We run plug-in busway above our production floors. We need a fusible plug-in unit: a box that taps the busway for one three-phase load, with its own switch and fuses.

1. Volume 1,000 a year; works cost under $450 without fuses.
2. Rating 600 V, 200 A, 60 Hz, and 200 kA at 480 V. Spacings and temperature rise to UL 857; indoors, dry, up to 40 °C.
3. Fuses are UL 248-12 class R: 244.5 mm long, body 47, blades 28.6 x 4.8, notch 7.1 x 17.5. Fuses without the notch must not fit. They change by hand, with a push of 150 N at most.
4. The busway is 200 mm across its rails, which are 2 to 10 thick. Its tabs are 6.35 thick at 38.1 pitch, three phases, then earth. Phase outlets step 80 along the busway; the earth outlet is level with the middle one.
5. The housing has an interlock slot 312 mm along from the middle outlet, 45 to 76 off centre on the side away from earth, with 30 free beneath.
6. Earth makes first and breaks last.
7. Switching speed must not depend on the operator's hand.
8. A hookstick needing a 20 mm eye works it from the floor, with 120 N at most. It survives 200 N.
9. At ON, no fitting, removal or door opening, except by a supervisor with a screwdriver. No switching ON with the door open.
10. Padlocks with 8 mm shackles lock the switch at OFF and the door shut.
11. At OFF with the door open, a 12 mm finger reaches nothing live.
12. Cables are 1/0 AWG to 250 kcmil, earth 8 to 2 AWG, through 2 inch conduit, with 200 mm of straight room before each phase terminal.
13. Envelope without handle: 500 across the busway, 620 along it, 280 off the rails. The handle stays within 350 of the centreline and 440 off the rails. Mass 28 kg with fuses.
14. The maker is a sheet-metal switchgear shop: eight new moulds at most, assembly by hand.

---

**What the loads come to**

Three loads shape this unit. The first is 200 A through every joint for years. The second is a hookstick: 200 N on a handle long enough to reach is tens of newton metres, and all of it can land on a jammed switch. The third is the fitter, who holds some 25 kg overhead while finding four contacts he can't see.

**Fitting fuses, switch and cables into 500 mm**

The outlets step 80 mm along the busway, so I give each pole its own lane at 80 mm and lay the fuses across the busway. Each line strap is then plain 25 x 6 copper bar, bent once. With the fuses lengthwise at the same pitch, the two outer straps would need sideways jogs of about 42 mm, which means cutting them from plate.

Fuse, switch and lugs in one row don't fit. The fuse takes 244.5, the switch with its hood 117 and the staggered lugs 119, together 480.5 mm. With 12.7 mm to steel that is 493, and a 500 mm box leaves about 487 inside. So the switch goes on the side wall, under the line ends of the fuses, and a steel bridge lifts the load terminals to fuse height.

The load terminals have three lengths, 28 mm apart. Each lug is 26 wide, so each cable runs straight past the next lug into the wiring bay at the handle end of the box. The mouths have 230, 310 and 390 mm before them. A pocket 19 mm deep in the side wall gives hand room beside the cables.

**Making the contacts ignore the hand**

The switch is one rotor with three copper blades, turning 38 degrees. The obvious drive is an over-centre spring straight on the rotor. Its dead centre would come at about 19 degrees, but the contacts part after about 9, so the arc would be drawn at hand speed. I put a loose disc between spring and rotor instead. The shaft turns 58 degrees before its driver meets the disc. On opening, the disc passes dead centre and runs 20 degrees free before it strikes the rotor's crank. On closing, the hand moves the rotor only its first 4 degrees, in open air.

The spring has 3.5 mm wire, 25 outside diameter and 15 active coils, so about 10.2 N/mm. It is 123 long free and 77 at dead centre: 46 x 10.2 = 470 N. When the disc strikes on opening, 426 N acts at 23.3 mm, or 9.9 N m. I estimate jaw friction at 7.6 N m, still to be tested. If contacts stick, the lugs let the handle force them apart.

Handle, arm and link turn the shaft 150 degrees for 80 of handle. The spring asks about 12.5 N m at the shaft; 12.5 x 1.7 / 0.287 m = 74 N at the eye, and I allow 85 with friction. At 200 N the pivot sees 57 N m. Two 6 mm dowels, 20 apart, carry it at 2.9 kN each, about 100 MPa in shear; even the softest such pin, 400 MPa in tension, shears only at about 240. Four nested wave washers hold the handle where it is left: 280 N on two faces of 18 mm radius, at 0.15 friction, gives 1.5 N m against some 0.6 from its weight.

**Copper, arc and insulation**

Stabs and jaws are pairs of 25 x 1.5 leaves, 75 mm² and 2.7 A/mm². They are CuCr1Zr, with steel bows behind the leaves to keep the pressure. The knife is 20 x 4.8. The tightest place is beside the blade's square hole: 8.5 x 4.8 = 41 mm², up to 4.9 A/mm² over a few millimetres. The heat run must clear that spot.

The open gap is 23 mm. The tip parts last, among four notched steel plates in each chute. Chutes, switch base and load base are compression-moulded BMC: the chutes hold plates heated by the arc and the bases carry warm copper under screw pressure, where a thermoplastic would soften. The rotor is SMC moulded over blades and a steel core. The hood has deep baffles, only 2.8 mm thick at the root, so it is injection moulded in flame-retardant PBT, as are the three identical stab insulators. Those too hold a strap under a screw, so the heat run must show that they don't creep loose. That makes six moulds.

A pin stands 2 mm above the mouth of each load clip. A notched blade drops over it; a plain one stops on it.

**Hanging on the busway, and refusing to**

The earth stab is the same piece as the phase stabs, but bolted to the outside of the back, so it leads by 17 mm. Two steel shields reach 3 mm beyond it, 202 apart inside, and find the rails first. Four hooks bent from 8 mm bar slide under the rails, each on an M8 bolt with a 32 mm star knob; their jaws open from 1 to 11 mm. At 4 N m a bolt pulls about 2.5 kN. That acts 21 mm from the hook's web: 52 N m on a 30 x 8 section, 164 MPa, and 10 more of plain tension. A fitter gives an M8 hex head some 25 N m, which would bend the hooks, and the box could fall. The knob has no hex for a spanner, and I reckon that a hand gives it 4 N m at most. Its hub and stud are one piece of steel, because the box hangs on them; only the grip is nylon. The hook yields only at 4 x 355 / 174 = 8.2 N m.

The drive arm carries a curved claw. From about 26 degrees of handle it lies under the end of the housing's slot. A finger on the rotor crank stands over the door catch while the blades are in; a screwdriver through a hole in the door frees the catch. When the door opens with the handle at OFF, a sprung keyhole slide rises onto two flats of the pivot and bars ON.

**What the price allows**

At 1,000 a year and $450, press tools for the large steelwork don't pay; only small repeated pieces, the contacts and arc plates, are stamped. Mechanism plates are laser-cut from 2, 3 and 4 mm sheet and folded; body and door are turret-punched and folded. One stab pattern serves four places, one jaw six and one fuse clip six. Disc and crank are case-hardened because they strike each other. Body and door are 1.5 mm sheet: going to 2 mm over their 0.7 m² adds 2.7 kg and leaves almost nothing of the mass limit. Fuses, screws, knobs, pins, wave washers, weld studs and the door's lanyard are bought.

**Order of assembly**

The shaft slides home along its own axis, so one end of the box must stay open until late. I rivet the hinge wall and screw the handle wall. After welding and painting, the near hanger, shields, liner, earth stab and insulators go on. Then come the switch, built up on its base; the line shield; the bridge with its terminals and lugs; the snap mechanism on its frame; the shaft; the handle wall; the handle; and the far hanger. Fuses and door come last, and the lanyard once the door hangs.

**Check against the brief**

- Cost: not costed; to be worked out against the $450 before release. Laser-cut plates, shared contacts and six moulds serve it.
- Rating, short circuit, temperature rise, and how the PBT hood stands the arc's gas: to be tested. I estimate 100 W of loss.
- Spacings: fuse caps stand 80 − 47 = 33 mm apart, and the straps 15 above the lined back. The full set is to be measured. Fuse bodies over 54 mm would break the 25.4 mm I keep between phases.
- Fuses: rejection met; the 150 N push is to be tested.
- Busway fit: met on the sizes given; how deep the tabs lie is still to be confirmed. Whether hooks tightened by hand stay tight is to be tested, and so is the room for that hand: the knobs stand 4 mm from the box, and one lies 24 under the handle at OFF. If that is too tight, the bolts must move out on deeper hangers, for which the envelope leaves 36 mm at each end. The claw passes the rail face 312 mm along from the middle outlet, between 48 and 72 mm off centre, and reaches 27 deep.
- Earth first: met, by 17 mm.
- Switching speed: met by layout; the torque margin is to be tested.
- Handle: eye 24 mm, met; the pull, 85 N with the present linkage and more with the new one, is to be tested; the dowels carry 200 N, and the rest of the chain to the rotor, the stop pin, the keyhole slide and the new ratchet teeth are to be tested at that load.
- Interlocks: met when the handle goes fully to OFF, but narrowly. On opening, the switch trips at about 29 degrees and the claw clears at 26. If contacts stick, the handle forces them only from about 20 degrees, when the claw is already clear: missed there. The label must say "fully OFF before removal". A label isn't enough there: arm, link and lever need new proportions, so that the handle forces the contacts apart before the claw clears. That raises the pull at the eye, to be worked out against the 120 N. A handle left part-way with the switch open lets the door open but keeps the slide from rising, so it can still switch ON: missed there. The pivot needs ratchet teeth beside its flats, so that with the door open the slide lets the handle turn only toward OFF. The shape of the teeth and the pull of the slide's spring are to be worked out.
- Padlocks: holes 10 and 13 mm, met. The locked handle keeps about 1 degree of play, far short of the 65 where the switch closes.
- Finger: barriers, hood and skirted shield are there; to be probed.
- Cables: met, 230 mm at the shortest. The lugs' bores, 16.5 and 8.5 mm, take 250 kcmil at 14.6 and 2 AWG at 7.4; the 63 mm knockout takes 2 inch conduit, 60.3 across.
- Envelope: 446 x 548 x 251, met. The handle reaches 283 from the centreline and 391 off the rails in mid-swing, met.
- Mass: estimated at 23 kg; even with 2.1 kg of fuses on top it is 25.1, met.
- Moulds: six, met.

Two more weak spots remain. Pliers on a knob can still bend its hook, so the label must say "tighten by hand only". The hinges carry the open door's weight (3 kg, so 15 N each, 4 mm off a 10 x 1.5 neck: about 16 MPa), but not a door that is dropped or leaned on. A lanyard of 1.5 mm steel rope, 180 long between its loops, therefore ties the door's rim to the near hanger, outside the box where it can't touch a fuse, so that a torn hinge doesn't drop the door on someone below. How it takes the jerk is to be tested.

The model that follows has the lanyard's holes, but not its slack rope. It still lacks the new linkage and the ratchet. We won't release the unit until it has both, since each guards against injury.

design.py (build123d, millimetres) builds the pieces and their assembly, and ends with product, the parts list, where each made piece names the folder of its shop programs. Its other words: bodies: what moves as one, the first standing still; joins: how the copies of a body hold; joints: a tree, each at 0 in the pose drawn; flexible: thin and springy; stops: copies that meet at the end of a range; loops: pins that close a linkage; couples: gears, screws, belts and cables; followers: pushed along until they touch; springs: their two ends; order: each copy with the way it comes from, and how far; show: about six seconds of the product at work; stands: false if it is held, hung or bolted down; mounted: what a wall, door or bench holds; set: formed after fitting; pushed: stays until it is moved on; part_of: the larger machine; seat: steadied by a rider; yearly: how many are made in a year; spec: the ratings, loads, sizes and flows of such a product; aside: pushed off its place meanwhile; tools: tool points with their payload; harnesses: wires and cables with their ends, holds and runs, cut to length. Part 1 of 2:

FILE: design.py
"""Fusible busway plug-in unit, 200 A, 600 V, three poles."""
from math import atan2, degrees

from build123d import *


# Case. Heights count from the outside of the back, which stands BACK above the tips of the stab shields.
DOOR_W, DOOR_L, DEPTH, DOOR_RIM = 432, 476, 222, 16
BACK = 54
SHEET, WALL, PLATE, HEAVY = 1.5, 2, 3, 4
PLAY, DOOR_GAP = 0.2, 3.2
X_OUT, Y_OUT = DOOR_W / 2 - SHEET - DOOR_GAP, DOOR_L / 2 - SHEET - DOOR_GAP
X_IN, Y_IN, RIM = X_OUT - SHEET, Y_OUT - WALL, DEPTH - SHEET
NEAR_FLANGE, FAR_FLANGE = 55, 24
RIVET_HOLE, PILOT, CORED, CLEAR, BOLT_HOLE = 5.1, 3.8, 4.2, 5.5, 6.6
SIDE_FIX = [(x, z) for x in (-202, 202) for z in (62, 171)]
WALL_RIVETS = SIDE_FIX + [(x, 34) for x in (-168, 168)] + [(x, 45) for x in (-52, 0, 52)]
POCKET_Y, POCKET_Z, POCKET_L, POCKET_H, POCKET_OUT = -75.5, 155, 141, 90, 19
KNOCKOUT, KNOCKOUT_AT = 63, (165, 120)  # for 2 inch conduit
EARTH_AT, WALL_STUD, DOOR_STUD, STUD_FLANGE = (-150, 190), (-205, 150), (-90, -212), 0.8
HINGE_X, HINGE_Z, KNUCKLES, KNUCKLE, LEAF_W, LEAF_H = 156.5, DEPTH - DOOR_RIM - 3.3, 18, 10, 40, 15
PIN_D, LEAF_NECK, DOOR_SWING = 3, 1.5, 196
LATCH_SLOT, LATCH_AT, LATCH_SWING, LATCH_GUIDE = 32, (20, 165), 10, 35
RELEASE_AT, RELEASE_D = (159.5, 18), 10
LANYARD_HOLE = 5  # a slack steel rope loops through the door's rim and the near hanger
DIMPLES, DIMPLE_D, DIMPLE_H = [(136.5, 19.5), (136.5, 53.5), (192.5, 53.5)], 4, 0.6

# Busway face: three phase tabs and an earth tab, 6.35 thick at 38.1, in staggered outlets; rails 200 across
BUS_T, BUS_PITCH, STAB_H, RAIL_W = 6.35, 38.1, 51, 200
*STAB_X, EARTH_STAB_X = [(1.5 - k) * BUS_PITCH for k in range(4)]
SHIELD_X, SHIELD_L, SHIELD_FIX = RAIL_W / 2 + WALL, (220, 180), [(13, -40), (13, 40)]  # the shields pass outside the rails
HANGER_W, HANGER_Z, HANGER_OUT, HANGER_FOOT, HANGER_FIX = 260, 44, 35, 5, [(-60, 14), (60, 14)]
HOOK_X, HOOK_OUT, HOOK_SLIDE, HOOK_TAKE_UP, HOOK_PITCH, COLLAR_H, WASHER_T = 93, 20, 15, 10, 1.25, 9.2, 1.6
HOOK_W, HOOK_T, HOOK_HEEL, HOOK_WEB, HOOK_TOE = 30, 8, -12, 21, -5
HOOK_Z = HANGER_Z - HEAVY - PLAY - COLLAR_H
HOOK_DROP = HOOK_Z + HANGER_FOOT + 1  # the jaw opens from 1 to 11, for rails 2 to 10 thick; its bolt takes 4 N m

# Current path
PITCH, POLE_Y = 80, -92
POLES = (-PITCH, 0, PITCH)
BAR_W, BAR_T, STRAP_Z, TERMINAL_Z = 25, 6, 17, 153.5
FUSE_L, FUSE_D, FUSE_BODY, BLADE_W, BLADE_T = 244.5, 47, 156, 28.6, 4.8  # UL 248-12 class R, 200 A, 600 V
FUSE_X, FUSE_SEAT, NOTCH_W, NOTCH_H = 58.5, 6.4, 7.1, 17.5
REJECT_X, REJECT_D, REJECT_L, TIGHT = 2.5, 4, 40, 0.03
LOAD_Z = TERMINAL_Z + FUSE_SEAT + NOTCH_H - REJECT_L + BAR_T  # the rejection pin stands 2 above the clip's mouth, and the notch seats on it
JAW_H, NECK, CLIP_W, CLIP_SCREW = 32, 9.5, 30, -6.5
PEG_D, PEG_H, PEG_HOLE, PEGS, CLIP_PEG = 3, 0.9, 3.1, (-8, 8), 10.5
LINE_CLIP_X, LOAD_CLIP_X = FUSE_X + (FUSE_L - CLIP_W) / 2, FUSE_X - (FUSE_L - CLIP_W) / 2
WIRE_D, WIRE_TIP, WIRE_DROP, WIRE_R = 1.6, 20, 19, 4
DECK, RIB, DRAFT, POST_D = 17, 4, 0.6, 13
AXIS_OUT, AXIS_Z, ROTOR_SQUARE, CORE, CORE_END, JOURNAL_D = 71, 116, 20, 12, 110, 30
KNIFE_L, KNIFE_W, KNIFE_LEAN, BEVEL, BEVEL_ANGLE, BEVEL_FROM = 79, 20, 18, 0.7, 20, 50
AXIS_X, DECK_X = X_IN - AXIS_OUT, X_IN - DECK
JAW_DROP, STRAP_FIX, TERMINAL_FIX, STAB_FIX, CHUTE_FIX = 66, -46, 17.5, -21, -55
BASE_FROM, BASE_TO, HOOD_TO, HOOD_H, HOOD_T = -109, 32, 24, 46, 2.5
DECK_TO = 39  # keeps 25.4 of creepage from the fuse terminals to the side wall
BARRIERS = (-103, -PITCH / 2, PITCH / 2, 103)
POSTS = [(x, y) for x in (-85, 25) for y in (-110, 110)]
ARC_X, ARC_W, ARC_H, ARC_SEAT = (11, 4, -3, -10), 26, 37, 4
ARC_OUTLINE = [(s * x, y) for s in (1, -1) for x, y in [(ARC_W / 2, 0), (ARC_W / 2, ARC_H), (6, ARC_H), (4, 8)][::s]]
SLEEVE, SLEEVE_POST, GUARD_X, GUARD_W, GUARD_Z = (29, 45), 31, (-68, AXIS_X - HOOD_H - 0.5), 242, 32
LINER_T = 0.5
LOAD_FIX, LUG_FIX, LOAD_POSTS = -27, -42, [(x, y) for x in (-34, -94) for y in BARRIERS[1:3]]
STAGGER = (56, 28, 0)  # each load cable runs straight past the next lug into the wiring bay
LUG_W, LUG_H, LUG_TANG, LUG_SCREW_X, LIP_X, LIP_H = 26, 40, 6, -23, -30.5, 2.5
# wire bore and its height, screw and its pitch, heights at which thread and tap drill end
LOAD_LUG = 16.5, 15.5, 16, 2, 13, 10  # 1/0 AWG to 250 kcmil
EARTH_LUG = 8.5, 27, 8, 1.25, 25.5, 23.5  # 8 to 2 AWG
LUG_BOLTS = [(LUG_FIX - reach, y) for reach, y in zip(STAGGER, POLES)]
LOAD_SCREWS = [(LOAD_FIX - x, y) for reach, y in zip(STAGGER, POLES) for x in sorted({0, reach})]
BRIDGE_X, BRIDGE_Y, BRIDGE_TOP = LOAD_CLIP_X - 64, (-205, 28), LOAD_Z - BAR_T - DECK
BRIDGE_FIX = [(BRIDGE_X + x, y) for x in (-28, 28) for y in (BRIDGE_Y[0] - 13, BRIDGE_Y[1] + 13)]

# Handle. Angles count from +x toward +z.
HANDLE_Z, HANDLE_L, HANDLE_W, EYE_D, HANDLE_OFF, THROW = 78, 287, 42, 24, 156, 80

# Mechanism
PIVOT_D, PIVOT_NECK, PIVOT_FLATS, PIVOT_BOLTS = 38, 32, 28, [(-9, 0), (9, 0)]
DOWEL_D, DOWEL_L, DOWEL_HOLE, PIVOT_DOWELS = 6, 35, 6.05, [(0, -10), (0, 10)]
BRACKET_OUT, WAVES, WAVE_T, WAVE_RISE = 10.5, 4, 0.5, 1.4
WAVE_H = WAVES * WAVE_T + WAVE_RISE
STOP_R, STOP_D, STOP_SHANK = 38, 14, 10
PADLOCK_R, PADLOCK_ANGLE, PADLOCK_OUT, PADLOCK_D = 150, 15, 16, 10
EAR_W, EAR_TIP, EAR_GAP, EAR_FOOT = 24, 11, 2.5, 60
SLIDE_X, SLIDE_RIVETS, SLIDE_RISE = 72, (150, 200), 16
PULL_X, PULL_Z, PULL_OUT, PULL_L, PULL_D, PULL_WIRE, PULL_FREE, PULL_TAB = 46, 115, 11, 55, 10, 1, 33, 9
ARM_R, ARM_OFF, LEVER_R, LEVER_OFF = 62, 10, 38, 52
CLAW_R, CLAW_W, CLAW_ROOT, CLAW_ARC = 103, 14, 22, 66
SHAFT_D, SHAFT_L, SPACER_L, RIVET_HEAD, SHOULDER_D, SHANK_D = 12, 202, 10, 16, 8, 6
EYE, SHANK_HOLE, SPACER_D, SPACER_WALL = SHOULDER_D + 0.3, SHANK_D + 0.1, 16, 1.5
BUSH_D, BUSH_NECK, BUSH_BORE, BUSH_L, LEAD_IN = 20, 16, SHAFT_D + 0.3, 2 * PLATE + SPACER_L + PLAY, 1
ROTOR_TURN, FREE_RUN, CLOSING_RUN = 38, 20, 34  # opening, the disc runs free past dead centre before it strikes the crank
DRIVER_GAP = FREE_RUN + ROTOR_TURN  # the whole throw is free of the hand
DISC_TURN = DRIVER_GAP + CLOSING_RUN
CRANK_GAP = DISC_TURN - ROTOR_TURN
LUG_R, DOG_W, CRANK_OFF, DRIVER_OFF = 30, 18, 270, 20
DEAD_CENTRE, ROD_R, POST_R, ROD_W, ROD_SEAT, SPRING_D, SPRING_WIRE, SPRING_FREE = 210, 48, 148, 16, 12, 25, 3.5, 123
DISC_OFF = DEAD_CENTRE - FREE_RUN - ROTOR_TURN
CRANK_Y = 33  # this and the next four are the far faces of the plates
FRAME_Y = CRANK_Y + 0.4 + PLATE
DISC_Y = FRAME_Y + SPACER_L + PLAY + PLATE
ROD_Y = DISC_Y + PLAY + PLATE
ARM_Y = Y_IN - SPACER_L - PLAY
FRAME_FIX_Y, FRAME_FIX_X, FRAME_FIX_Z = FRAME_Y + 15, (75, 180), (60, 120)
CATCH_X, CATCH_Y, CATCH_Z, CATCH_SWING, CATCH_TAIL, CATCH_EAR = 152, 42, 203, 20, (46, -1), -21


def polar(r, angle):
    return Vector(r, 0).rotate(Axis.Z, angle)


def heading(v):
    return degrees(atan2(v.Y, v.X))


AXIS = Vector(AXIS_X, AXIS_Z)
ARM_PIN, LEVER_PIN = Vector(0, HANDLE_Z) + polar(ARM_R, ARM_OFF), AXIS + polar(LEVER_R, LEVER_OFF)
ROD_PIN, POST_PIN = AXIS + polar(ROD_R, DISC_OFF), AXIS + polar(POST_R, DEAD_CENTRE)
LINK, ROD = LEVER_PIN - ARM_PIN, ROD_PIN - POST_PIN
SPRING_L = ROD.length - ROD_SEAT - PLATE - RIVET_HEAD / 2
ROD_POST = DISC_Y - FRAME_Y
PIVOT_L = Y_OUT + BRACKET_OUT + WAVE_H - ARM_Y
LEDGE = Vector(CATCH_TAIL).rotate(Axis.Z, -CATCH_SWING).Y - 0.9
CUT, UP = Mode.SUBTRACT, (Align.CENTER, Align.CENTER, Align.MIN)


# Features that many pieces share

def rect(x0, y0, x1, y1, r=0, mode=Mode.ADD):
    with Locations(((x0 + x1) / 2, (y0 + y1) / 2)):
        if r:
            RectangleRounded(abs(x1 - x0), abs(y1 - y0), r, mode=mode)
        else:
            Rectangle(abs(x1 - x0), abs(y1 - y0), mode=mode)


def discs(d, *points, mode=Mode.ADD):
    with Locations(*points or [(0, 0)]):
        Circle(d / 2, mode=mode)


def holes(d, *points):
    discs(d, *points, mode=CUT)


def arc_slot(r, start, turn, width, mode=CUT):
    with BuildLine(mode=Mode.PRIVATE):
        path = CenterArc((0, 0), r, start, turn)
    SlotArc(path, width, mode=mode)


def strip(t, *points):
    """Section of a strip along its centre line, bent at an inside radius of t."""
    with BuildSketch(mode=Mode.PRIVATE) as s:
        for side in (Side.LEFT, Side.RIGHT):
            with BuildLine():
                Polyline(*points)
                offset(amount=t / 2, side=side, kind=Kind.INTERSECTION)
            make_face()
        for before, corner in zip(points, points[1:-1]):
            fillet(vertices().sort_by_distance(corner)[:2].sort_by_distance(before)[0], t)
            fillet(vertices().sort_by_distance(corner)[0], 2 * t)
    add(s.sketch)


def flange(t, way, reach, span, height):
    """A flange on a plate that lies on z = 0. Its outside stands at reach toward the angle way; a negative height folds it down."""
    with BuildSketch(Plane.XZ.rotated((0, 0, way)).offset(-span[0])) as s:
        strip(t, (reach - 3 * t, t / 2), (reach - t / 2, t / 2), (reach - t / 2, height + t * (height < 0)))
    extrude(s.sketch, span[1] - span[0], dir=polar(1, way + 90))


def spring_eye(place):
    """A pierced tongue for the hook of a spring that ends at place and pulls toward its +x."""
    with Locations(place * Pos(-0.65, 0)):
        Cylinder(3.5, WALL)
        Cylinder(1.25, WALL, mode=CUT)


def window(start, turn, play=PLAY):
    """The room that a driving lug sweeps."""
    with BuildSketch(mode=Mode.PRIVATE) as swept:
        first, last = polar(DOG_W / 2 + play, start - 90), polar(DOG_W / 2 + play, start + turn + 90)
        Polygon(first + polar(10, start), first + polar(60, start), last + polar(60, start + turn), last + polar(10, start + turn), align=None)
        Circle(LUG_R + 3, mode=Mode.INTERSECT)
        Circle(LUG_R - 7, mode=CUT)
    add(swept.sketch, mode=CUT)


def drafted(z0, z1, x0, y0, x1, y1, r=0, mode=Mode.ADD):
    """A moulded block that narrows from z0 to z1."""
    way = 1 if z1 > z0 else -1
    with BuildSketch(Plane((0, 0, z0), (1, 0, 0), (0, 0, way))) as s:
        rect(x0, way * y0, x1, way * y1, r)
    extrude(s.sketch, abs(z1 - z0), taper=DRAFT, mode=mode)


def bosses(z0, z1, d, points, mode=Mode.ADD):
    """Moulded bosses or cored holes that narrow from d at z0 toward z1."""
    with Locations(*[Pos(x, y, z0) * Rot(180 * (z1 < z0), 0, 0) for x, y in points]):
        Cone(d / 2, d / 2 - polar(abs(z1 - z0), DRAFT).Y, abs(z1 - z0), align=UP, mode=mode)


def tube(outside, inside, length):
    with BuildPart() as p:
        Cylinder(outside / 2, length, align=UP)
        Hole(inside / 2)
    return p.part


def turned(*profile):
    with BuildPart() as p:
        with BuildSketch(Plane.XZ):
            Polygon((0, profile[0][1]), *profile, (0, profile[-1][1]), align=None)
        revolve(axis=Axis.Z)
    return p.part


# Case

def make_body():
    flat, mid = Y_IN - 2 * SHEET, X_OUT - SHEET / 2
    with BuildPart() as p:
        with BuildSketch(Plane.XZ):
            strip(SHEET, (0, SHEET / 2), (mid, SHEET / 2), (mid, RIM))
        extrude(amount=flat, both=True)
        for s, width in ((-1, NEAR_FLANGE), (1, FAR_FLANGE)):
            y, half = s * (Y_IN - SHEET / 2), X_OUT - width - 1
            with BuildSketch(Plane.XY.offset(2 * SHEET)):
                strip(SHEET, (mid, 0), (mid, y), (X_OUT - width, y))
            extrude(amount=RIM - 2 * SHEET)
            flange(SHEET, 90 * s, Y_IN, (-half, half), width)
        mirror(about=Plane.YZ)
        with BuildSketch():  # openings in the back
            with Locations(*[(x, POLE_Y + y) for x, y in zip(STAB_X, POLES)]):
                Rectangle(SLEEVE[0] + 1, SLEEVE[1] + 1)
                discs(CLEAR, (0, -SLEEVE_POST), (0, SLEEVE_POST))
            discs(RIVET_HOLE, *[(s * (SHIELD_X + x), POLE_Y + y) for s in (-1, 1) for x, y in SHIELD_FIX])
            discs(CLEAR, *BRIDGE_FIX)
            discs(BOLT_HOLE, *[(x, FRAME_FIX_Y) for x in FRAME_FIX_X])
            discs(9, EARTH_AT)
            with Locations(EARTH_AT):
                rect(-LUG_W / 2 - 0.3, LIP_X - 5.75, LUG_W / 2 + 0.3, LIP_X + 0.25)  # for the earth lug's lip
            with Locations((EARTH_STAB_X, POLE_Y)):
                discs(BOLT_HOLE)
                discs(PEG_HOLE, *[(0, y) for y in PEGS])
            rect(38, ARM_Y - 4.5, 84, ARM_Y + 1.5)  # for the busway claw
        extrude(amount=SHEET, mode=CUT)
        with BuildSketch(Plane.XZ.offset(Y_IN)):
            discs(RIVET_HOLE, *WALL_RIVETS)
            discs(BOLT_HOLE, *HANGER_FIX)
        with BuildSketch(Plane.XZ.offset(SHEET - Y_IN)):
            discs(PILOT, *SIDE_FIX)
            discs(BOLT_HOLE, *HANGER_FIX)
            rect(73, 10, 103, FAR_FLANGE)  # the claw passes here at assembly
        with BuildSketch(Plane.YZ.offset(X_OUT)):  # switch and frame screws
            discs(CLEAR, *[(POLE_Y + y, AXIS_Z + x) for x, y in POSTS])
            discs(BOLT_HOLE, *[(FRAME_FIX_Y, z) for z in FRAME_FIX_Z])
        with BuildSketch(Plane.YZ.offset(-X_IN)):  # window into the pocket
            with Locations((POCKET_Y, POCKET_Z)):
                Rectangle(POCKET_L - 11, POCKET_H - 10)
        extrude(amount=-SHEET, mode=CUT)
        for x, mode in ((-X_IN, Mode.ADD), (-X_OUT, CUT)):
            with BuildSketch(Plane.YZ.offset(x)):
                discs(KNOCKOUT, KNOCKOUT_AT)
            extrude(amount=DIMPLE_H, mode=mode)
    return p.part


def pan(length, width, height):
    """A shallow pan with close corners, open toward +z."""
    with BuildPart() as p:
        Box(length - 4 * SHEET, width - 4 * SHEET, SHEET, align=UP)
        for way, reach, side in ((0, length, width), (90, width, length), (180, length, width), (270, width, length)):
            flange(SHEET, way, reach / 2, (2 * SHEET - side / 2, side / 2 - 2 * SHEET), height)
            with Locations(Rot(0, 0, way) * Pos((reach - SHEET) / 2, 0, 2 * SHEET)):
                Box(SHEET, side - 2 * SHEET - 2 * PLAY, height - 2 * SHEET, align=UP)
    return p.part


def make_door():  # its folded corners keep a narrow relief
    with BuildPart() as p:
        add(pan(DOOR_W, DOOR_L, DOOR_RIM), rotation=(0, 180, 0))
        with BuildSketch():
            rect(-LATCH_SLOT / 2, Y_IN - 3.5, LATCH_SLOT / 2, DOOR_L / 2)
            discs(RELEASE_D, RELEASE_AT)
        extrude(amount=-2 * SHEET, mode=CUT)
        with Locations(Pos(0, -DOOR_L / 2, -10) * Rot(90, 0, 0)):
            Cylinder(LANYARD_HOLE / 2, 4 * SHEET, mode=CUT)
        for z, mode in ((-SHEET, Mode.ADD), (0, CUT)):  # half-sheared pegs locate the catch bracket
            with BuildSketch(Plane.XY.offset(z)):
                discs(DIMPLE_D, *DIMPLES)
            extrude(amount=-DIMPLE_H, mode=mode)
    return p.part


def make_cable_pocket():
    return pan(POCKET_H, POCKET_L, POCKET_OUT)


def make_hinge_wall():
    with BuildPart() as p:
        with BuildSketch():
            rect(-X_OUT, 0, X_OUT, RIM, 2)
            holes(RIVET_HOLE, *WALL_RIVETS)
            holes(BOLT_HOLE, *HANGER_FIX)
        extrude(amount=WALL)
    return p.part


def make_handle_wall():
    with BuildPart() as p:
        with BuildSketch():
            rect(-X_OUT, 0, X_OUT, RIM, 2)
            holes(CLEAR, *SIDE_FIX)
            holes(BOLT_HOLE, *HANGER_FIX)
            holes(PIVOT_D + 2 * PLAY, (0, HANDLE_Z))
            holes(SHAFT_D + 2 * PLAY, AXIS)
            holes(SHANK_HOLE, LATCH_AT, (LATCH_AT[0], LATCH_AT[1] + LATCH_GUIDE), *[(SLIDE_X, z) for z in SLIDE_RIVETS])
        extrude(amount=WALL)
    return p.part


def curl(r, start, turn, width):
    """A hinge knuckle about x; start counts from +y toward +z."""
    with BuildSketch(Plane.XY.rotated((start, 0, 0))) as s:
        rect(-width / 2, r, width / 2, r + SHEET)
    revolve(s.sketch, Axis.X, turn)


def leaf_plate(neck):
    """The plate of a hinge leaf, on a short neck with rounded roots."""
    rect(-neck / 2, 0, neck / 2, LEAF_H)
    rect(-LEAF_W / 2, LEAF_NECK, LEAF_W / 2, LEAF_H)
    fillet(vertices().filter_by(lambda v: v.Y > 1), 1)


def make_door_leaf():
    with BuildPart() as p:
        curl(PIN_D / 2, 75, 285, KNUCKLES)
        with BuildSketch(Plane.XZ.offset(-PIN_D / 2)):  # behind the door's rim
            leaf_plate(KNUCKLES)
        extrude(amount=-SHEET)
        Box(KNUCKLE + 4 * PLAY, 8, 8, mode=CUT)
    return p.part


def make_wall_leaf():
    r, y = (PIN_D + PLAY) / 2, DOOR_GAP + SHEET / 2
    with BuildPart() as p:
        curl(r, 20, 250, KNUCKLE)
        with BuildSketch(Plane.YZ):
            strip(SHEET, (0, -r - SHEET / 2), (y, -r - SHEET / 2), (y, LEAF_H))
        extrude(amount=KNUCKLE / 2, both=True)
        with BuildSketch(Plane.XZ.offset(-DOOR_GAP)):  # behind the door's rim
            leaf_plate(KNUCKLE)
        extrude(amount=-SHEET)
    return p.part


def make_latch():
    x, z, door = PULL_X - LATCH_AT[0], PULL_Z + PULL_L - LATCH_AT[1], DEPTH + 0.8 - LATCH_AT[1]
    throat = LATCH_SLOT / 2 - 0.4 - LATCH_AT[0]
    with BuildPart() as p:
        with BuildSketch():
            Polygon((-24, -10), (11, -10), (14, door - 12), (throat, door - 8), (throat, door), (4.5, door), (4.5, door + 6),
                    (-20.5, door + 34), (-24, door + 2), align=None)
            fillet(vertices().sort_by(Axis.Y)[-1], 8)
            fillet(vertices().filter_by(lambda v: v.X > 4 or v.Y < 0), 1)
            rect(0, z, x - 1.5 * WALL, z + PULL_TAB)  # spring arm
            holes(13, (-12, door + 11))  # padlock eye
            holes(EYE)
            arc_slot(LATCH_GUIDE, 90, -LATCH_SWING, EYE)
        extrude(amount=WALL)
        flange(WALL, 0, x + WALL / 2, (z, z + PULL_TAB), PULL_OUT + 5)
        spring_eye(Plane((x, z, PULL_OUT), (0, -1, 0), (1, 0, 0)).location)
    return p.part


def make_hanger():
    leg, shelf, foot = HEAVY / 2, HANGER_Z - HEAVY / 2, HEAVY / 2 - HANGER_FOOT
    with BuildPart() as p:
        with BuildSketch(Plane.YZ):
            strip(HEAVY, (leg, 2 * HEAVY - HANGER_FOOT), (leg, shelf), (HANGER_OUT, shelf))
        extrude(amount=HANGER_W / 2, both=True)
        with BuildSketch(Plane.YZ):  # the hooks clamp the busway's rails against this foot
            strip(HEAVY, (leg, HANGER_Z / 2), (leg, foot), (HANGER_OUT, foot))
        extrude(amount=RAIL_W / 2, both=True)
        fillet(edges().filter_by(Axis.Z).group_by(Axis.Y)[-1], 4)
        with BuildSketch(Plane.XY.offset(HANGER_Z)), Locations((0, HOOK_OUT)), GridLocations(2 * HOOK_X + HOOK_SLIDE, 0, 2, 1):
            SlotCenterToCenter(HOOK_SLIDE, 8.4)  # the hooks slide out to pass the rails
        extrude(amount=-HEAVY, mode=CUT)
        with Locations((0, HANGER_OUT - 6, HANGER_Z)):
            Cylinder(LANYARD_HOLE / 2, 3 * HEAVY, mode=CUT)
        with Locations(Plane.XZ), Locations(*HANGER_FIX):
            Hole(BOLT_HOLE / 2)
    return p.part


def make_hook():  # its toe draws up under the busway's rail
    top, toe = -HOOK_T / 2, -HOOK_T / 2 - HOOK_DROP
    with BuildPart() as p:
        with BuildSketch(Plane.XZ):
            strip(HOOK_T, (HOOK_HEEL, top), (HOOK_WEB, top), (HOOK_WEB, toe), (HOOK_TOE, toe))
        extrude(amount=HOOK_W / 2, both=True)
        Cylinder(4, 2 * HOOK_T, mode=CUT)  # M8
    return p.part


def stab_shield(length):
    with BuildPart() as p:
        with BuildSketch(Plane.XZ):
            strip(WALL, (24, -WALL / 2), (0, -WALL / 2), (0, -BACK))
        extrude(amount=length / 2, both=True)
        fillet(edges().filter_by(Axis.X).group_by(Axis.Z)[0], 15)
        with Locations(*SHIELD_FIX):
            Hole(RIVET_HOLE / 2)
    return p.part


def make_long_shield():
    return stab_shield(SHIELD_L[0])


def make_short_shield():
    return stab_shield(SHIELD_L[1])


def make_bridge():
    (near, far), foot, top = BRIDGE_Y, SHEET + WALL / 2, BRIDGE_TOP - WALL / 2
    with BuildPart() as p:
        with BuildSketch(Plane.YZ):
            strip(WALL, (near - 21, foot), (near, foot), (near, top), (far, top), (far, foot), (far + 21, foot))
        extrude(amount=42, both=True)
        with Locations(*[(x - BRIDGE_X, y) for x, y in BRIDGE_FIX]):
            Hole(PILOT / 2)
        with Locations(*[(LOAD_CLIP_X + x - BRIDGE_X, POLE_Y + y) for x, y in LOAD_POSTS]):
            Hole(CLEAR / 2)
    return p.part


# Current path

def contact(grips, height, width, pegs, *bores):
    """Two leaves that close on a blade, with a flared mouth. Half-sheared pegs keep the foot from turning."""
    leg, neck = 8.25, (grips + SHEET) / 2
    half = [(leg, SHEET / 2), (leg, height - 15 - leg + neck), (neck, height - 15), (neck, height - 4), (neck + 2.5, height)]
    with BuildPart() as p:
        with BuildSketch(Plane.YZ):
            strip(SHEET, *[(-y, z) for y, z in half[::-1]], *half)
        extrude(amount=width / 2, both=True)
        with BuildSketch():
            for d, x in bores:
                discs(d, (x, 0))
        extrude(amount=SHEET, mode=CUT)
        for z, mode in ((0, Mode.ADD), (SHEET, CUT)):
            with BuildSketch(Plane.XY.offset(z)):
                discs(PEG_D, *[(x, 0) for x in pegs])
            extrude(amount=-PEG_H, mode=mode)
    return p.part


def make_stab():
    return contact(BUS_T, STAB_H, BAR_W, PEGS, (6.4, 0))


def make_jaw():
    return contact(BLADE_T, JAW_H, BAR_W, PEGS, (6.4, 0))


def make_fuse_clip():
    return contact(BLADE_T, JAW_H, CLIP_W, [CLIP_PEG], (6.4, CLIP_SCREW), (REJECT_D + PLAY, REJECT_X))


def bow_radius(grips):
    return (grips + WIRE_D) / 2 + SHEET - 0.1


def backing_spring(grips):
    """A wire bow whose two tips press a contact's leaves together."""
    r = bow_radius(grips)
    with BuildPart() as p:
        with BuildLine():
            for y in (-r, r):
                FilletPolyline((WIRE_TIP, y, 0), (-WIRE_R, y, 0), (-WIRE_R, y, r - WIRE_DROP), radius=WIRE_R)
            ThreePointArc((-WIRE_R, -r, r - WIRE_DROP), (-WIRE_R, 0, -WIRE_DROP), (-WIRE_R, r, r - WIRE_DROP))
        with BuildSketch(Plane.YZ.offset(WIRE_TIP)):
            discs(WIRE_D, (-r, 0))
        sweep()
    return p.part


def make_jaw_spring():
    return backing_spring(BLADE_T)


def make_stab_spring():
    return backing_spring(BUS_T)


def line_strap(stab_x):
    stab, axis = stab_x - DECK_X, AXIS_Z - STRAP_Z
    with BuildPart() as p:
        with BuildSketch(Plane.XZ):
            strip(BAR_T, (stab + STAB_FIX - 9, BAR_T / 2), (-BAR_T / 2, BAR_T / 2), (-BAR_T / 2, axis + STRAP_FIX + 8))
        extrude(amount=BAR_W / 2, both=True)
        with BuildSketch():
            discs(6, (stab, 0), (AXIS_X + CHUTE_FIX - DECK_X, 0))  # M6
            discs(CLEAR, (stab + STAB_FIX, 0))
            discs(PEG_HOLE, *[(stab, y) for y in PEGS])
        with BuildSketch(Plane.YZ.offset(-BAR_T)):
            discs(6, (0, axis - JAW_DROP))
            discs(CLEAR, (0, axis + STRAP_FIX))
            discs(PEG_HOLE, *[(0, axis - JAW_DROP + z) for z in PEGS])
        extrude(amount=BAR_T, mode=CUT)
    return p.part


def make_line_strap_a():
    return line_strap(STAB_X[0])


def make_line_strap_b():
    return line_strap(STAB_X[1])


def make_line_strap_c():
    return line_strap(STAB_X[2])


def make_fuse_terminal():
    top = TERMINAL_Z - AXIS_Z - BAR_T / 2
    with BuildPart() as p:
        with BuildSketch(Plane.XZ):
            strip(BAR_T, (-BAR_T / 2, -BAR_W / 2), (-BAR_T / 2, top), (LINE_CLIP_X - CLIP_W / 2 - DECK_X, top))
        extrude(amount=BAR_W / 2, both=True)
        with BuildSketch(Plane.XY.offset(top - BAR_T / 2)):
            discs(6, (LINE_CLIP_X - CLIP_SCREW - DECK_X, 0))  # M6
            discs(PEG_HOLE, (LINE_CLIP_X - CLIP_PEG - DECK_X, 0))
        with BuildSketch(Plane.YZ.offset(-BAR_T)):
            discs(6)
            discs(CLEAR, (0, TERMINAL_FIX))
            discs(PEG_HOLE, *[(0, z) for z in PEGS])
        extrude(amount=BAR_T, mode=CUT)
    return p.part


def load_terminal(reach):
    with BuildPart() as p:
        with BuildSketch():
            rect(LUG_FIX - reach + LIP_X + PLAY, -BAR_W / 2, CLIP_W / 2, BAR_W / 2)
            for d, x in ((6, CLIP_SCREW), (REJECT_D - TIGHT, REJECT_X), (PEG_HOLE, CLIP_PEG), (9, LUG_FIX - reach)):
                holes(d, (x, 0))
            holes(CLEAR, *{(LOAD_FIX, 0), (LOAD_FIX - reach, 0)})
        extrude(amount=BAR_T)
    return p.part


def make_load_terminal_a():
    return load_terminal(STAGGER[0])


def make_load_terminal_b():
    return load_terminal(STAGGER[1])


def make_load_terminal_c():
    return load_terminal(STAGGER[2])


def lug(bore, bore_z, screw, pitch, tap_z, drill_z):
    """The wire enters from the side. The lip beneath keeps the lug from turning."""
    core = (screw - pitch) / 2
    with BuildPart() as p:
        with BuildSketch(Plane.XZ):
            rect(LUG_SCREW_X - LUG_W / 2, 0, LUG_SCREW_X + LUG_W / 2, LUG_H)
            rect(LUG_SCREW_X, 0, 10, LUG_TANG)
            rect(LUG_SCREW_X - LUG_W / 2, -LIP_H, LIP_X, 0)
            fillet(vertices().sort_by_distance((LIP_X, 0))[1:], 0.5)
        extrude(amount=LUG_W / 2, both=True)
        Hole(4.2)  # lug M8
        with Locations(Pos(LUG_SCREW_X, 0, bore_z) * Rot(90, 0, 0)):
            Hole(bore / 2)
        tapped = turned((0.05, drill_z - 0.6 * core), (core, drill_z), (core, tap_z), (screw / 2, tap_z), (screw / 2, LUG_H))
        add(Pos(LUG_SCREW_X, 0) * tapped, mode=CUT)
    return p.part


def make_load_lug():
    return lug(*LOAD_LUG)


def make_earth_lug():
    return lug(*EARTH_LUG)


def make_blade(bevelled=True):
    """The hub's sector wipes in the load jaw. The knife leans into the line jaw, so that its tip parts last, at the arc plates."""
    with BuildPart() as p:
        with BuildSketch():
            Polygon((0, 0), polar(45, -23 - KNIFE_LEAN), polar(45, 45 - KNIFE_LEAN), align=None)
            Circle(32, mode=Mode.INTERSECT)
            rect(-KNIFE_W / 2, -KNIFE_L - 1, KNIFE_W / 2, 0)
            Circle(KNIFE_L, mode=Mode.INTERSECT)
            fillet(vertices().filter_by(lambda v: abs(v.Y) > 12), 2)
            Circle(19)
            Rectangle(ROTOR_SQUARE, ROTOR_SQUARE, rotation=45, mode=CUT)
        extrude(amount=BLADE_T / 2, both=True)
        for s in (1, -1) if bevelled else ():
            with BuildSketch(Plane.XZ.offset(BEVEL_FROM)):
                land = Vector(KNIFE_W / 2, s * (BLADE_T / 2 - BEVEL))
                Polygon(land + polar(1, -s * BEVEL_ANGLE), land + Vector(0, 2 * s), land - polar(4, -s * BEVEL_ANGLE), align=None)
            extrude(amount=KNIFE_L, dir=(0, -1, 0), mode=CUT)
    return p.part


def make_rotor_core():
    with BuildPart() as p:
        with BuildSketch(Plane.XY.offset(CORE_END)):
            Rectangle(CORE, CORE)
        extrude(amount=POLE_Y - CRANK_Y - CORE_END)
    return p.part


def make_rotor():
    """A square sleeve on the steel core, with journals, collars that flank the barriers, and cheeks that lock the blades."""
    end = POLE_Y - CRANK_Y + HEAVY + 2.2
    with BuildPart() as p:
        with BuildSketch(Plane.XY.offset(end)):
            Rectangle(ROTOR_SQUARE, ROTOR_SQUARE, rotation=45)
        extrude(amount=BARRIERS[-1] - end)
        rings = [(z, JOURNAL_D, 7) for z in BARRIERS] + [(z, JOURNAL_D, 11) for z in POLES] + [(end, JOURNAL_D, 5)]
        rings += [(z + s * 3.6, JOURNAL_D + 8, 4) for z in BARRIERS[1:3] for s in (-1, 1)]
        with BuildSketch(Plane.XZ):
            for z, d, w in rings:
                rim = w / 2 - polar(d / 2, 3.5).Y
                Polygon((0, z - w / 2), (d / 2, z - rim), (d / 2, z + rim), (0, z + w / 2), align=None)
        revolve(axis=Axis.Z)
        blade = make_blade()
        with Locations(*[(0, 0, z) for z in POLES]):
            add(blade, mode=CUT)
        add(make_rotor_core(), rotation=(0, 0, 45), mode=CUT)
    return p.part


def deck(x0, x1, half):
    """A raised floor, hollow beneath, with a pair of guide ribs for each pole's bar."""
    drafted(0, DECK, x0, -half, x1, half, 3)
    drafted(0, DECK - RIB, x0 + RIB, RIB - half, x1 - RIB, half - RIB, 2, CUT)
    for y in [pole + s * (BAR_W / 2 + 1.8) for pole in POLES for s in (-1, 1)]:
        drafted(DECK, DECK + 3, x0 + 3, y - 1.5, x1 - 3, y + 1.5)


def rotor_seats(z):
    with Locations((0, 0, z)):
        Cylinder(JOURNAL_D / 2 + PLAY, 4 * PITCH, rotation=(90, 0, 0), mode=CUT)


def make_switch_base():
    screws = [(x, y) for x in (STRAP_FIX, TERMINAL_FIX) for y in POLES]
    with BuildPart() as p:
        deck(BASE_FROM - 1, DECK_TO, POSTS[-1][1] + 8)
        for y in BARRIERS:
            drafted(DECK, AXIS_OUT, BASE_FROM, y - RIB / 2, BASE_TO, y + RIB / 2)
        drafted(DECK, DECK + 14, -33, BARRIERS[0], -30, BARRIERS[-1])  # lengthens the creepage from line to load
        for y in BARRIERS[1:3]:  # walls between the fuse terminals keep a finger from the line jaws
            drafted(DECK, AXIS_OUT, HOOD_TO - RIB, y - 25, HOOD_TO, y + 25)
        rotor_seats(AXIS_OUT)
        bosses(DECK, AXIS_OUT, POST_D, POSTS)
        bosses(DECK - RIB, 0, POST_D, POSTS + screws)
        bosses(DECK, DECK - 12, CORED, screws, CUT)
        bosses(DECK, DECK - 1.8, 8, [(x, y) for x in (-JAW_DROP, 0) for y in POLES], CUT)  # room for the contact screws' tips
        bosses(0, 14, CORED, POSTS, CUT)
        bosses(AXIS_OUT, AXIS_OUT - 14, CORED, POSTS, CUT)
    return p.part


def make_arc_hood():
    """Drawn on its roof. Its baffles cap the rotor's seats and part the straps; each pole vents through the roof, above the line shield."""
    half, t, strap = BARRIERS[-1] + 2, HOOD_T, STRAP_Z + BAR_T - AXIS_Z
    plates = strap + ARC_SEAT + ARC_H
    with BuildPart() as p:
        with BuildSketch():
            rect(BASE_FROM, -half, HOOD_TO, half)
            rect(BASE_FROM, 1 - GUARD_W / 2, POSTS[0][0] + 10, GUARD_W / 2 - 1)  # closes the line shield's end
            discs(18, *POSTS)
            with Locations(*[(strap, y) for y in POLES]):
                rect(-20, -ARC_W / 2 - 3.5, 3.3, ARC_W / 2 + 3.5, mode=CUT)  # strap and chute foot pass out here
                for y in (-7, 0, 7):
                    rect(14, y - 1.5, 36, y + 1.5, 1, CUT)
        extrude(amount=t)
        for y in BARRIERS:
            drafted(t, HOOD_H, BASE_FROM, y - 1.4, HOOD_TO, y + 1.4)
        drafted(t, HOOD_H, HOOD_TO - 2.8, BARRIERS[0], HOOD_TO, BARRIERS[-1])
        for y in POLES:  # tongues close the gaps under the fuse terminals to a finger
            drafted(t, HOOD_H + 8, HOOD_TO - 2.8, y - BAR_W / 2, HOOD_TO, y + BAR_W / 2)
        for y in [pole + side for pole in POLES for side in (-10, 10)]:  # fins keep the arc plates in their grooves
            drafted(t, HOOD_H + ARC_X[0] + 2, plates, y - 1.4, plates + 16, y + 1.4)
        rotor_seats(HOOD_H)
        bosses(t, HOOD_H, 17, POSTS)
        bosses(0, HOOD_H - t, 12, POSTS, CUT)
        with Locations(*POSTS):
            Hole(CLEAR / 2)
    return p.part


def make_arc_chute():
    """Its floor covers the strap, its walls lead to the hood's vents, and its screw stands outside the hood."""
    x0, x1, half = HOOD_T + 1 - HOOD_H, ARC_X[0] + 4, ARC_W / 2
    with BuildPart() as p:
        drafted(0, 3, CHUTE_FIX - 9, -half - 3, x1, half + 3)
        for s in (-1, 1):
            drafted(0, 24, x0, s * (half - 2.5), x1, s * (half + 3))
            drafted(0, -3, x0, s * (BAR_W / 2 + 0.3), x1, s * (half + 3))  # lips astride the strap
        for x in ARC_X:
            drafted(24, ARC_SEAT, x - 1.1, -half - 0.4, x + 1.1, half + 0.4, mode=CUT)
        with Locations((CHUTE_FIX, 0)):
            Hole(BOLT_HOLE / 2)
    return p.part


def make_arc_plate():
    with BuildPart() as p:
        with BuildSketch():
            Polygon(*ARC_OUTLINE, align=None)
            fillet(vertices(), 1)
        extrude(amount=SHEET / 2, both=True)
    return p.part


def make_load_base():
    with BuildPart() as p:
        deck(LUG_BOLTS[0][0] - 20, 18, PITCH + 26)
        for y, (x, _) in zip(BARRIERS[1:3], LUG_BOLTS[1:]):  # each barrier ends with the nearer lug
            drafted(DECK, DECK + 42, x + LIP_X - 4, y - RIB / 2, 17, y + RIB / 2)
        bosses(DECK - RIB, 0, 12, LOAD_SCREWS + LOAD_POSTS)
        bosses(DECK - RIB, 0, 23, LUG_BOLTS)
        with BuildSketch(Plane.XY.offset(DECK)), Locations(*LUG_BOLTS):
            RegularPolygon(6.8, 6, major_radius=False)
        extrude(amount=12, dir=(0, 0, -1), taper=DRAFT, mode=CUT)
        bosses(DECK, DECK - 12, CORED, LOAD_SCREWS, CUT)
        bosses(DECK, DECK - 1.8, 8, [(CLIP_SCREW, y) for y in POLES], CUT)
        bosses(0, 14, CORED, LOAD_POSTS, CUT)
    return p.part


def make_stab_insulator():
    (x, y), top, t = (size / 2 for size in SLEEVE), STRAP_Z - SHEET, HOOD_T
    posts = [(0, -SLEEVE_POST), (0, SLEEVE_POST)]
    with BuildPart() as p:
        drafted(0, t, -37, -38, 28, 38, 5)
        for z in (top, -top):
            drafted(0, z, -x, -y, x, y, 3)
            drafted(z, 0, t - x, t - y, x - t, y - t, 1, CUT)
        bosses(t, top, 10, [(STAB_FIX, 0)])
        bosses(t, GUARD_Z - SHEET, 11, posts)
        plate = faces().filter_by(Plane.XY).sort_by(SortBy.AREA)[-2:]
        fillet([e for face in plate for root in face.inner_wires() for e in root.edges()], 0.5)
        bosses(top, 3, 4, [(STAB_FIX, 0)], CUT)
        bosses(0, 13, 4, posts, CUT)
        bosses(GUARD_Z - SHEET, GUARD_Z - SHEET - 13, 4, posts, CUT)
    return p.part


GUARD_FIX = [(x, y + s * SLEEVE_POST) for x, y, s in zip(STAB_X, POLES, (-1, 1, 1))]


def make_line_shield():
    """Its skirts reach down to the back on three sides; the arc hood closes the fourth."""
    (x0, x1), half, bend, skirt = GUARD_X, GUARD_W / 2, 2 * SHEET, 0.5 - GUARD_Z
    with BuildPart() as p:
        with BuildSketch():
            rect(x0 + bend, bend - half, x1, half - bend)
            holes(CLEAR, *GUARD_FIX)
        extrude(amount=SHEET)
        flange(SHEET, 90, half, (-x1, -x0 - bend), skirt)
        flange(SHEET, 180, -x0, (bend - half, half - bend), skirt)
        flange(SHEET, 270, half, (x0 + bend, x1), skirt)
    return p.part


def make_liner():
    """Stuck to the back, it lines the floor of the arc chambers."""
    with BuildPart() as p:
        with BuildSketch():
            rect(GUARD_X[1] - 6, -GUARD_W / 2, DECK_X + 12, GUARD_W / 2)
            holes(9, *[(SHIELD_X + x, y) for x, y in SHIELD_FIX])
        extrude(amount=LINER_T)
    return p.part


# Handle and mechanism

def make_handle():
    with BuildPart() as p:
        with BuildSketch():
            SlotCenterPoint((HANDLE_L / 2, 0), (0, 0), HANDLE_W)
            with Locations(Rot(0, 0, PADLOCK_ANGLE) * Pos(PADLOCK_R - 2 * HEAVY, 0)):
                rect(-EAR_W, -EAR_W, 0, EAR_W / 2)  # root of the padlock ear
            holes(EYE_D, (HANDLE_L, 0))
            holes(6.4, *PIVOT_BOLTS)
            holes(DOWEL_HOLE, *PIVOT_DOWELS)
            holes(STOP_SHANK + 0.1, (STOP_R, 0))
        extrude(amount=HEAVY)
        flange(HEAVY, PADLOCK_ANGLE, PADLOCK_R, (-EAR_W / 2, EAR_W / 2), -HEAVY - PADLOCK_OUT - EAR_TIP)
        with Locations(Rot(0, 0, PADLOCK_ANGLE) * Pos(PADLOCK_R, 0, -PADLOCK_OUT) * Rot(0, 90, 0)):
            Cylinder(PADLOCK_D / 2, 2 * HEAVY, mode=CUT)
    return p.part


def make_padlock_bracket():  # beside the handle's ear at OFF; both holes point at the pivot, so the shackle is in shear
    hole = BRACKET_OUT + WAVE_H + HEAVY + PADLOCK_OUT
    with BuildPart() as p:
        with BuildSketch():
            Polygon((-EAR_W / 2, 0), (EAR_FOOT - EAR_W / 2, 0), (EAR_W / 2, hole + EAR_TIP), (-EAR_W / 2, hole + EAR_TIP), align=None)
            fillet(vertices().group_by(Axis.Y)[-1], 4)
            holes(PADLOCK_D, (0, hole))
        extrude(amount=PLATE)
    return p.part


def make_pivot_bracket():
    left, right, bottom, top = -30, 32, -26, 54
    with BuildPart() as p:
        with BuildSketch():
            Polygon((left, bottom), (right, bottom), (right, top), (left, top), (left - 15, top - 5), (left - 26, 0), align=None)
            holes(PIVOT_NECK + 2 * PLAY)
            arc_slot(STOP_R, HANDLE_OFF, -THROW, STOP_D + 0.6)
        extrude(amount=WALL)
        flange(WALL, 90, top + 2 * WALL, (-right, -left), BRACKET_OUT)
        flange(WALL, 270, 2 * WALL - bottom, (left, right), BRACKET_OUT)
    return p.part


def make_pivot():
    with BuildPart() as p:
        Cylinder(PIVOT_NECK / 2, PIVOT_L, align=UP)
        with Locations((0, 0, WAVE_H + WALL)):
            Cylinder(PIVOT_D / 2, PIVOT_L - WAVE_H - WALL, align=UP)
        with Locations((0, 0, PIVOT_L - SPACER_L - PLAY)), PolarLocations(PIVOT_FLATS / 2 + 5, 2, -HANDLE_OFF):
            Box(10, PIVOT_D, PIVOT_L, align=UP, mode=CUT)
        with Locations(*PIVOT_BOLTS):
            Hole(3.2)
        with Locations(*PIVOT_DOWELS):  # two dowels carry the torque from handle to drive arm
            Hole((DOWEL_D - TIGHT) / 2)
    return p.part


def make_keyhole_slide():
    ear, top = PULL_Z - HANDLE_Z, RIM - HANDLE_Z
    with BuildPart() as p:
        with BuildSketch():
            rect(-50, -52, 30, 29)
            Polygon((30, -52), (SLIDE_X + 12, 12), (SLIDE_X + 12, top), (SLIDE_X - 12, top), (SLIDE_X - 12, 22), (30, 22), align=None)
            fillet(vertices(), 3)
            rect(PULL_X + 1.5 * WALL, 0, SLIDE_X, ear)
            holes(PIVOT_D + 4)
            rect(-PIVOT_FLATS / 2 - 0.6, -SLIDE_RISE - PIVOT_D / 2 - 1, PIVOT_FLATS / 2 + 0.6, 0, 2, CUT)
            with Locations(*[(SLIDE_X, z - HANDLE_Z - SLIDE_RISE / 2) for z in SLIDE_RIVETS]):
                SlotCenterToCenter(SLIDE_RISE, EYE, rotation=90, mode=CUT)
        extrude(amount=WALL)
        flange(WALL, 180, WALL / 2 - PULL_X, (-ear, PULL_TAB - ear), PULL_OUT + 5)
        spring_eye(Plane((PULL_X, ear, PULL_OUT), (0, 1, 0), (1, 0, 0)).location)
    return p.part


def make_drive_arm():  # its curved claw lies under the end of a slot in the busway's face while the switch is closed
    pin, root = Vector(ARM_R, 0), polar(CLAW_R, CLAW_ROOT)
    with BuildPart() as p:
        with BuildSketch():
            arc_slot(CLAW_R, CLAW_ROOT, -CLAW_ARC, CLAW_W, Mode.ADD)
            SlotCenterPoint((pin + root) / 2, root, CLAW_W + 2)
            SlotCenterPoint(pin / 2, pin, 22)
            Circle(19)
            with Locations(Rot(0, 0, HANDLE_OFF - ARM_OFF)):
                holes(6.4, *PIVOT_BOLTS)
                holes(DOWEL_HOLE, *PIVOT_DOWELS)
            holes(SHANK_HOLE, pin)
        extrude(amount=PLATE)
    return p.part


def make_link():
    with BuildPart() as p:
        with BuildSketch():
            rect(0, -7, LINK.length, 7)
            discs(20, (0, 0), (LINK.length, 0))
            holes(EYE, (0, 0), (LINK.length, 0))
        extrude(amount=PLATE)
    return p.part


def make_shaft():
    return turned((SHAFT_D / 2, 0), (SHAFT_D / 2, SHAFT_L - LEAD_IN), (SHAFT_D / 2 - LEAD_IN, SHAFT_L))


def make_shaft_bush():  # the shaft runs in it and the snap disc on its neck
    with BuildPart() as p:
        Cylinder(BUSH_NECK / 2, BUSH_L, align=UP)
        with Locations((0, 0, PLATE + PLAY)):
            Cylinder(BUSH_D / 2, BUSH_L - PLATE - PLAY, align=UP)
        Hole(BUSH_BORE / 2)
    return p.part


def make_spacer():
    return tube(SPACER_D, SPACER_D - 2 * SPACER_WALL, SPACER_L)


def make_shaft_lever():
    with BuildPart() as p:
        with BuildSketch():
            SlotCenterPoint((LEVER_R / 2, 0), (0, 0), 26)
            holes(SHAFT_D + 0.1)
            holes(SHANK_HOLE, (LEVER_R, 0))
        extrude(amount=PLATE)
    return p.part


def make_driver():
    with BuildPart() as p:
        with BuildSketch():
            Circle(DOG_W / 2)
            rect(0, -DOG_W / 2, LUG_R - 2 * PLATE, DOG_W / 2)
            holes(SHAFT_D + 0.1)
        extrude(amount=PLATE)
        flange(PLATE, 0, LUG_R, (-DOG_W / 2, DOG_W / 2), 15)
    return p.part


def make_snap_disc():
    with BuildPart() as p:
        with BuildSketch():
            Circle(LUG_R + 2)
            SlotCenterPoint((ROD_R / 2, 0), (0, 0), RIVET_HEAD)
            window(CRANK_OFF - CRANK_GAP - DISC_OFF, CRANK_GAP)
            window(DRIVER_OFF - DISC_OFF, DRIVER_GAP, 0.6)  # the handle meets its stops before the lug bears
            holes(BUSH_NECK + PLAY)
            holes(SHANK_HOLE, (ROD_R, 0))
        extrude(amount=PLATE)
    return p.part


def make_rotor_crank():  # drawn at ON
    dog = CRANK_OFF + ROTOR_TURN
    with BuildPart() as p:
        with BuildSketch():
            Circle(17)
            Rectangle(LUG_R - 2 * PLATE, DOG_W, rotation=dog, align=(Align.MIN, Align.CENTER))
            Polygon((-8, 0), (15, 0), (24, 30), (24, 48), (8, 48), (8, 36), align=None)
            square = Rectangle(CORE + 0.1, CORE + 0.1, rotation=45 + KNIFE_LEAN, mode=CUT)
            holes(1.6, *square.vertices())  # reliefs against quench cracks
        extrude(amount=HEAVY)
        flange(HEAVY, dog, LUG_R, (-DOG_W / 2, DOG_W / 2), CRANK_Y - DISC_Y - HEAVY)
        flange(HEAVY, 90, 56, (-24, -8), -21)  # stands over the door catch's barb until the blades are clear of the jaws
    return p.part


def make_guide_rod():
    near, far = POST_R - ROD_R - 1, ROD.length
    with BuildPart() as p:
        with BuildSketch():
            Circle(SPRING_D / 2)
            rect(0, -SPRING_D / 2, ROD_SEAT, SPRING_D / 2)
            SlotCenterPoint((far / 2, 0), (0, 0), ROD_W)
            holes(EYE)
            SlotCenterPoint(((near + far) / 2, 0), (far, 0), SHOULDER_D + 1.5, mode=CUT)
        extrude(amount=PLATE)
    return p.part


def make_spring_seat():  # rocks on the disc's ear and its rivet's head
    with BuildPart() as p:
        with BuildSketch():
            Circle(SPRING_D / 2)
            Rectangle(PLATE + 0.3, ROD_W + 0.4, mode=CUT)
        extrude(amount=PLATE)
    return p.part


def make_rod_post():
    return tube(RIVET_HEAD, SHANK_HOLE, ROD_POST)


def make_frame():
    wall, floor, post = X_IN - AXIS_X, AXIS_Z - SHEET, POST_PIN - AXIS
    with BuildPart() as p:
        with BuildSketch():
            Polygon((-82, 6 - floor), (50, 6 - floor), (50, 16 - floor), (wall - 16, -75), (wall - 6, -75), (wall - 6, 14), (-20, 14),
                    post + (-16, 10), post + (-16, -14), (-82, 16 - floor), align=None)
            window(CRANK_OFF, ROTOR_TURN, 0.05)  # its ends stop the rotor
            holes(BUSH_D + 0.1)
            rect(-60, 22 - floor, 35, -48, 10, CUT)
            holes(SHANK_HOLE, post)
        extrude(amount=PLATE)
        flange(PLATE, 0, wall, (-75, 14), -28)
        flange(PLATE, 270, floor, (-82, 50), -28)
        with BuildSketch(Plane.YZ.offset(wall)):
            discs(BOLT_HOLE, *[(z - AXIS_Z, FRAME_Y - FRAME_FIX_Y) for z in FRAME_FIX_Z])
        with BuildSketch(Plane.XZ.offset(floor)):
            discs(BOLT_HOLE, *[(x - AXIS_X, FRAME_Y - FRAME_FIX_Y) for x in FRAME_FIX_X])
        extrude(amount=-PLATE, mode=CUT)
    return p.part


def make_door_catch():
    top = RIM - CATCH_Z
    with BuildPart() as p:
        with BuildSketch():  # barb, spring ear and stop tail
            Polygon((-16, -46), (-8, -54), (8, -41.5), (8, -40), (-7.5, -40), (-5, -16), (10, -5), CATCH_TAIL, (CATCH_TAIL[0], 7),
                    (16, 7), (16, top - 4), (0, top - 4), (0, 10), (-10, 10), (-15, -10), align=None)
            rect(CATCH_EAR - PULL_TAB, LEDGE + WALL, -9, LEDGE + WALL + PULL_TAB)
            holes(EYE)
        extrude(amount=WALL)
        flange(WALL, 90, top, (-16, 0), 33)
        flange(WALL, 270, WALL - LEDGE, (CATCH_EAR - PULL_TAB, CATCH_EAR), PULL_OUT + 5)
        spring_eye(Pos(CATCH_EAR, LEDGE - WALL / 2, PULL_OUT) * Rot(90, 0, 0))
        with Locations((RELEASE_AT[0] - 1 - CATCH_X, top, CATCH_Y - RELEASE_AT[1] + 1)):
            Box(2.5, 3 * WALL, 7, mode=CUT)  # screwdriver slot under the release hole
    return p.part

def make_catch_bracket():
    top, ledge = RIM - CATCH_Z - WALL / 2, CATCH_EAR + PULL_L
    with BuildPart() as p:
        with BuildSketch(Plane.YZ.offset(-9)):
            strip(WALL, (21, top), (WALL / 2, top), (WALL / 2, -10))
        extrude(amount=ledge + 9)
        with BuildSketch(Plane.YZ.offset(ledge)):
            strip(WALL, (21, top), (WALL / 2, top), (WALL / 2, LEDGE - WALL / 2), (-16, LEDGE - WALL / 2))
        extrude(amount=14)
        with BuildSketch(Plane.XY.offset(top - WALL / 2)):
            rect(-24, 7, 0, 21)
            rect(-24, -30, -11, 21)
        extrude(amount=WALL)
        with Locations(*[(x - CATCH_X, y - CATCH_Y - PLAY) for x, y in DIMPLES]):
            Hole((DIMPLE_D + PLAY) / 2)
        spring_eye(Pos(ledge, -PULL_OUT - PLAY, LEDGE - WALL / 2) * Rot(0, 0, 180))
        with Locations(Plane.XZ):
            Hole(SHANK_HOLE / 2)
    return p.part


def rivet(head, shoulder, grip, staked, r=SHANK_D / 2, s=SHOULDER_D / 2):
    """A shoulder rivet, its shoulder on z = 0, staked over the plate beneath or as a blank."""
    tail = [(1.5 * r, -grip - 1.6), (1.5 * r, -grip), (r, -grip)] if staked else [(r, -grip - 3.6)]
    top = [(head / 2, shoulder), (head / 2, shoulder + 2)] if head else []
    return turned(*tail, (r, 0), (s, 0), (s, shoulder), *top)


def make_wall_rivet(staked=True):
    return rivet(RIVET_HEAD, WALL + 2 * PLAY, WALL, staked)


def make_link_rivet(staked=True):
    return rivet(RIVET_HEAD, PLATE + 2 * PLAY, PLATE, staked)


def make_post_rivet(staked=True):
    return rivet(RIVET_HEAD, PLATE + 2 * PLAY, ROD_POST + PLATE, staked)


def make_stop_pin(staked=True):
    return rivet(0, WAVE_H + WALL + 2, HEAVY, staked, STOP_SHANK / 2, STOP_D / 2)


def make_snap_spring():
    return tube(SPRING_D, SPRING_D - 2 * SPRING_WIRE, SPRING_L)


def make_return_spring():
    return tube(PULL_D, PULL_D - 2 * PULL_WIRE, PULL_L)


# Bought parts

def make_fuse():
    with BuildPart() as p:
        Box(FUSE_L, BLADE_T, BLADE_W)
        Cylinder(FUSE_D / 2 - 1, FUSE_BODY, rotation=(0, 90, 0))
        with GridLocations(FUSE_BODY - 22, 0, 2, 1):
            Cylinder(FUSE_D / 2, 22, rotation=(0, 90, 0))
        with Locations(((CLIP_W - FUSE_L) / 2 + REJECT_X, 0, -BLADE_W / 2)):
            Box(NOTCH_W, BLADE_T, 2 * NOTCH_H, mode=CUT)  # class R rejection notch
    return p.part
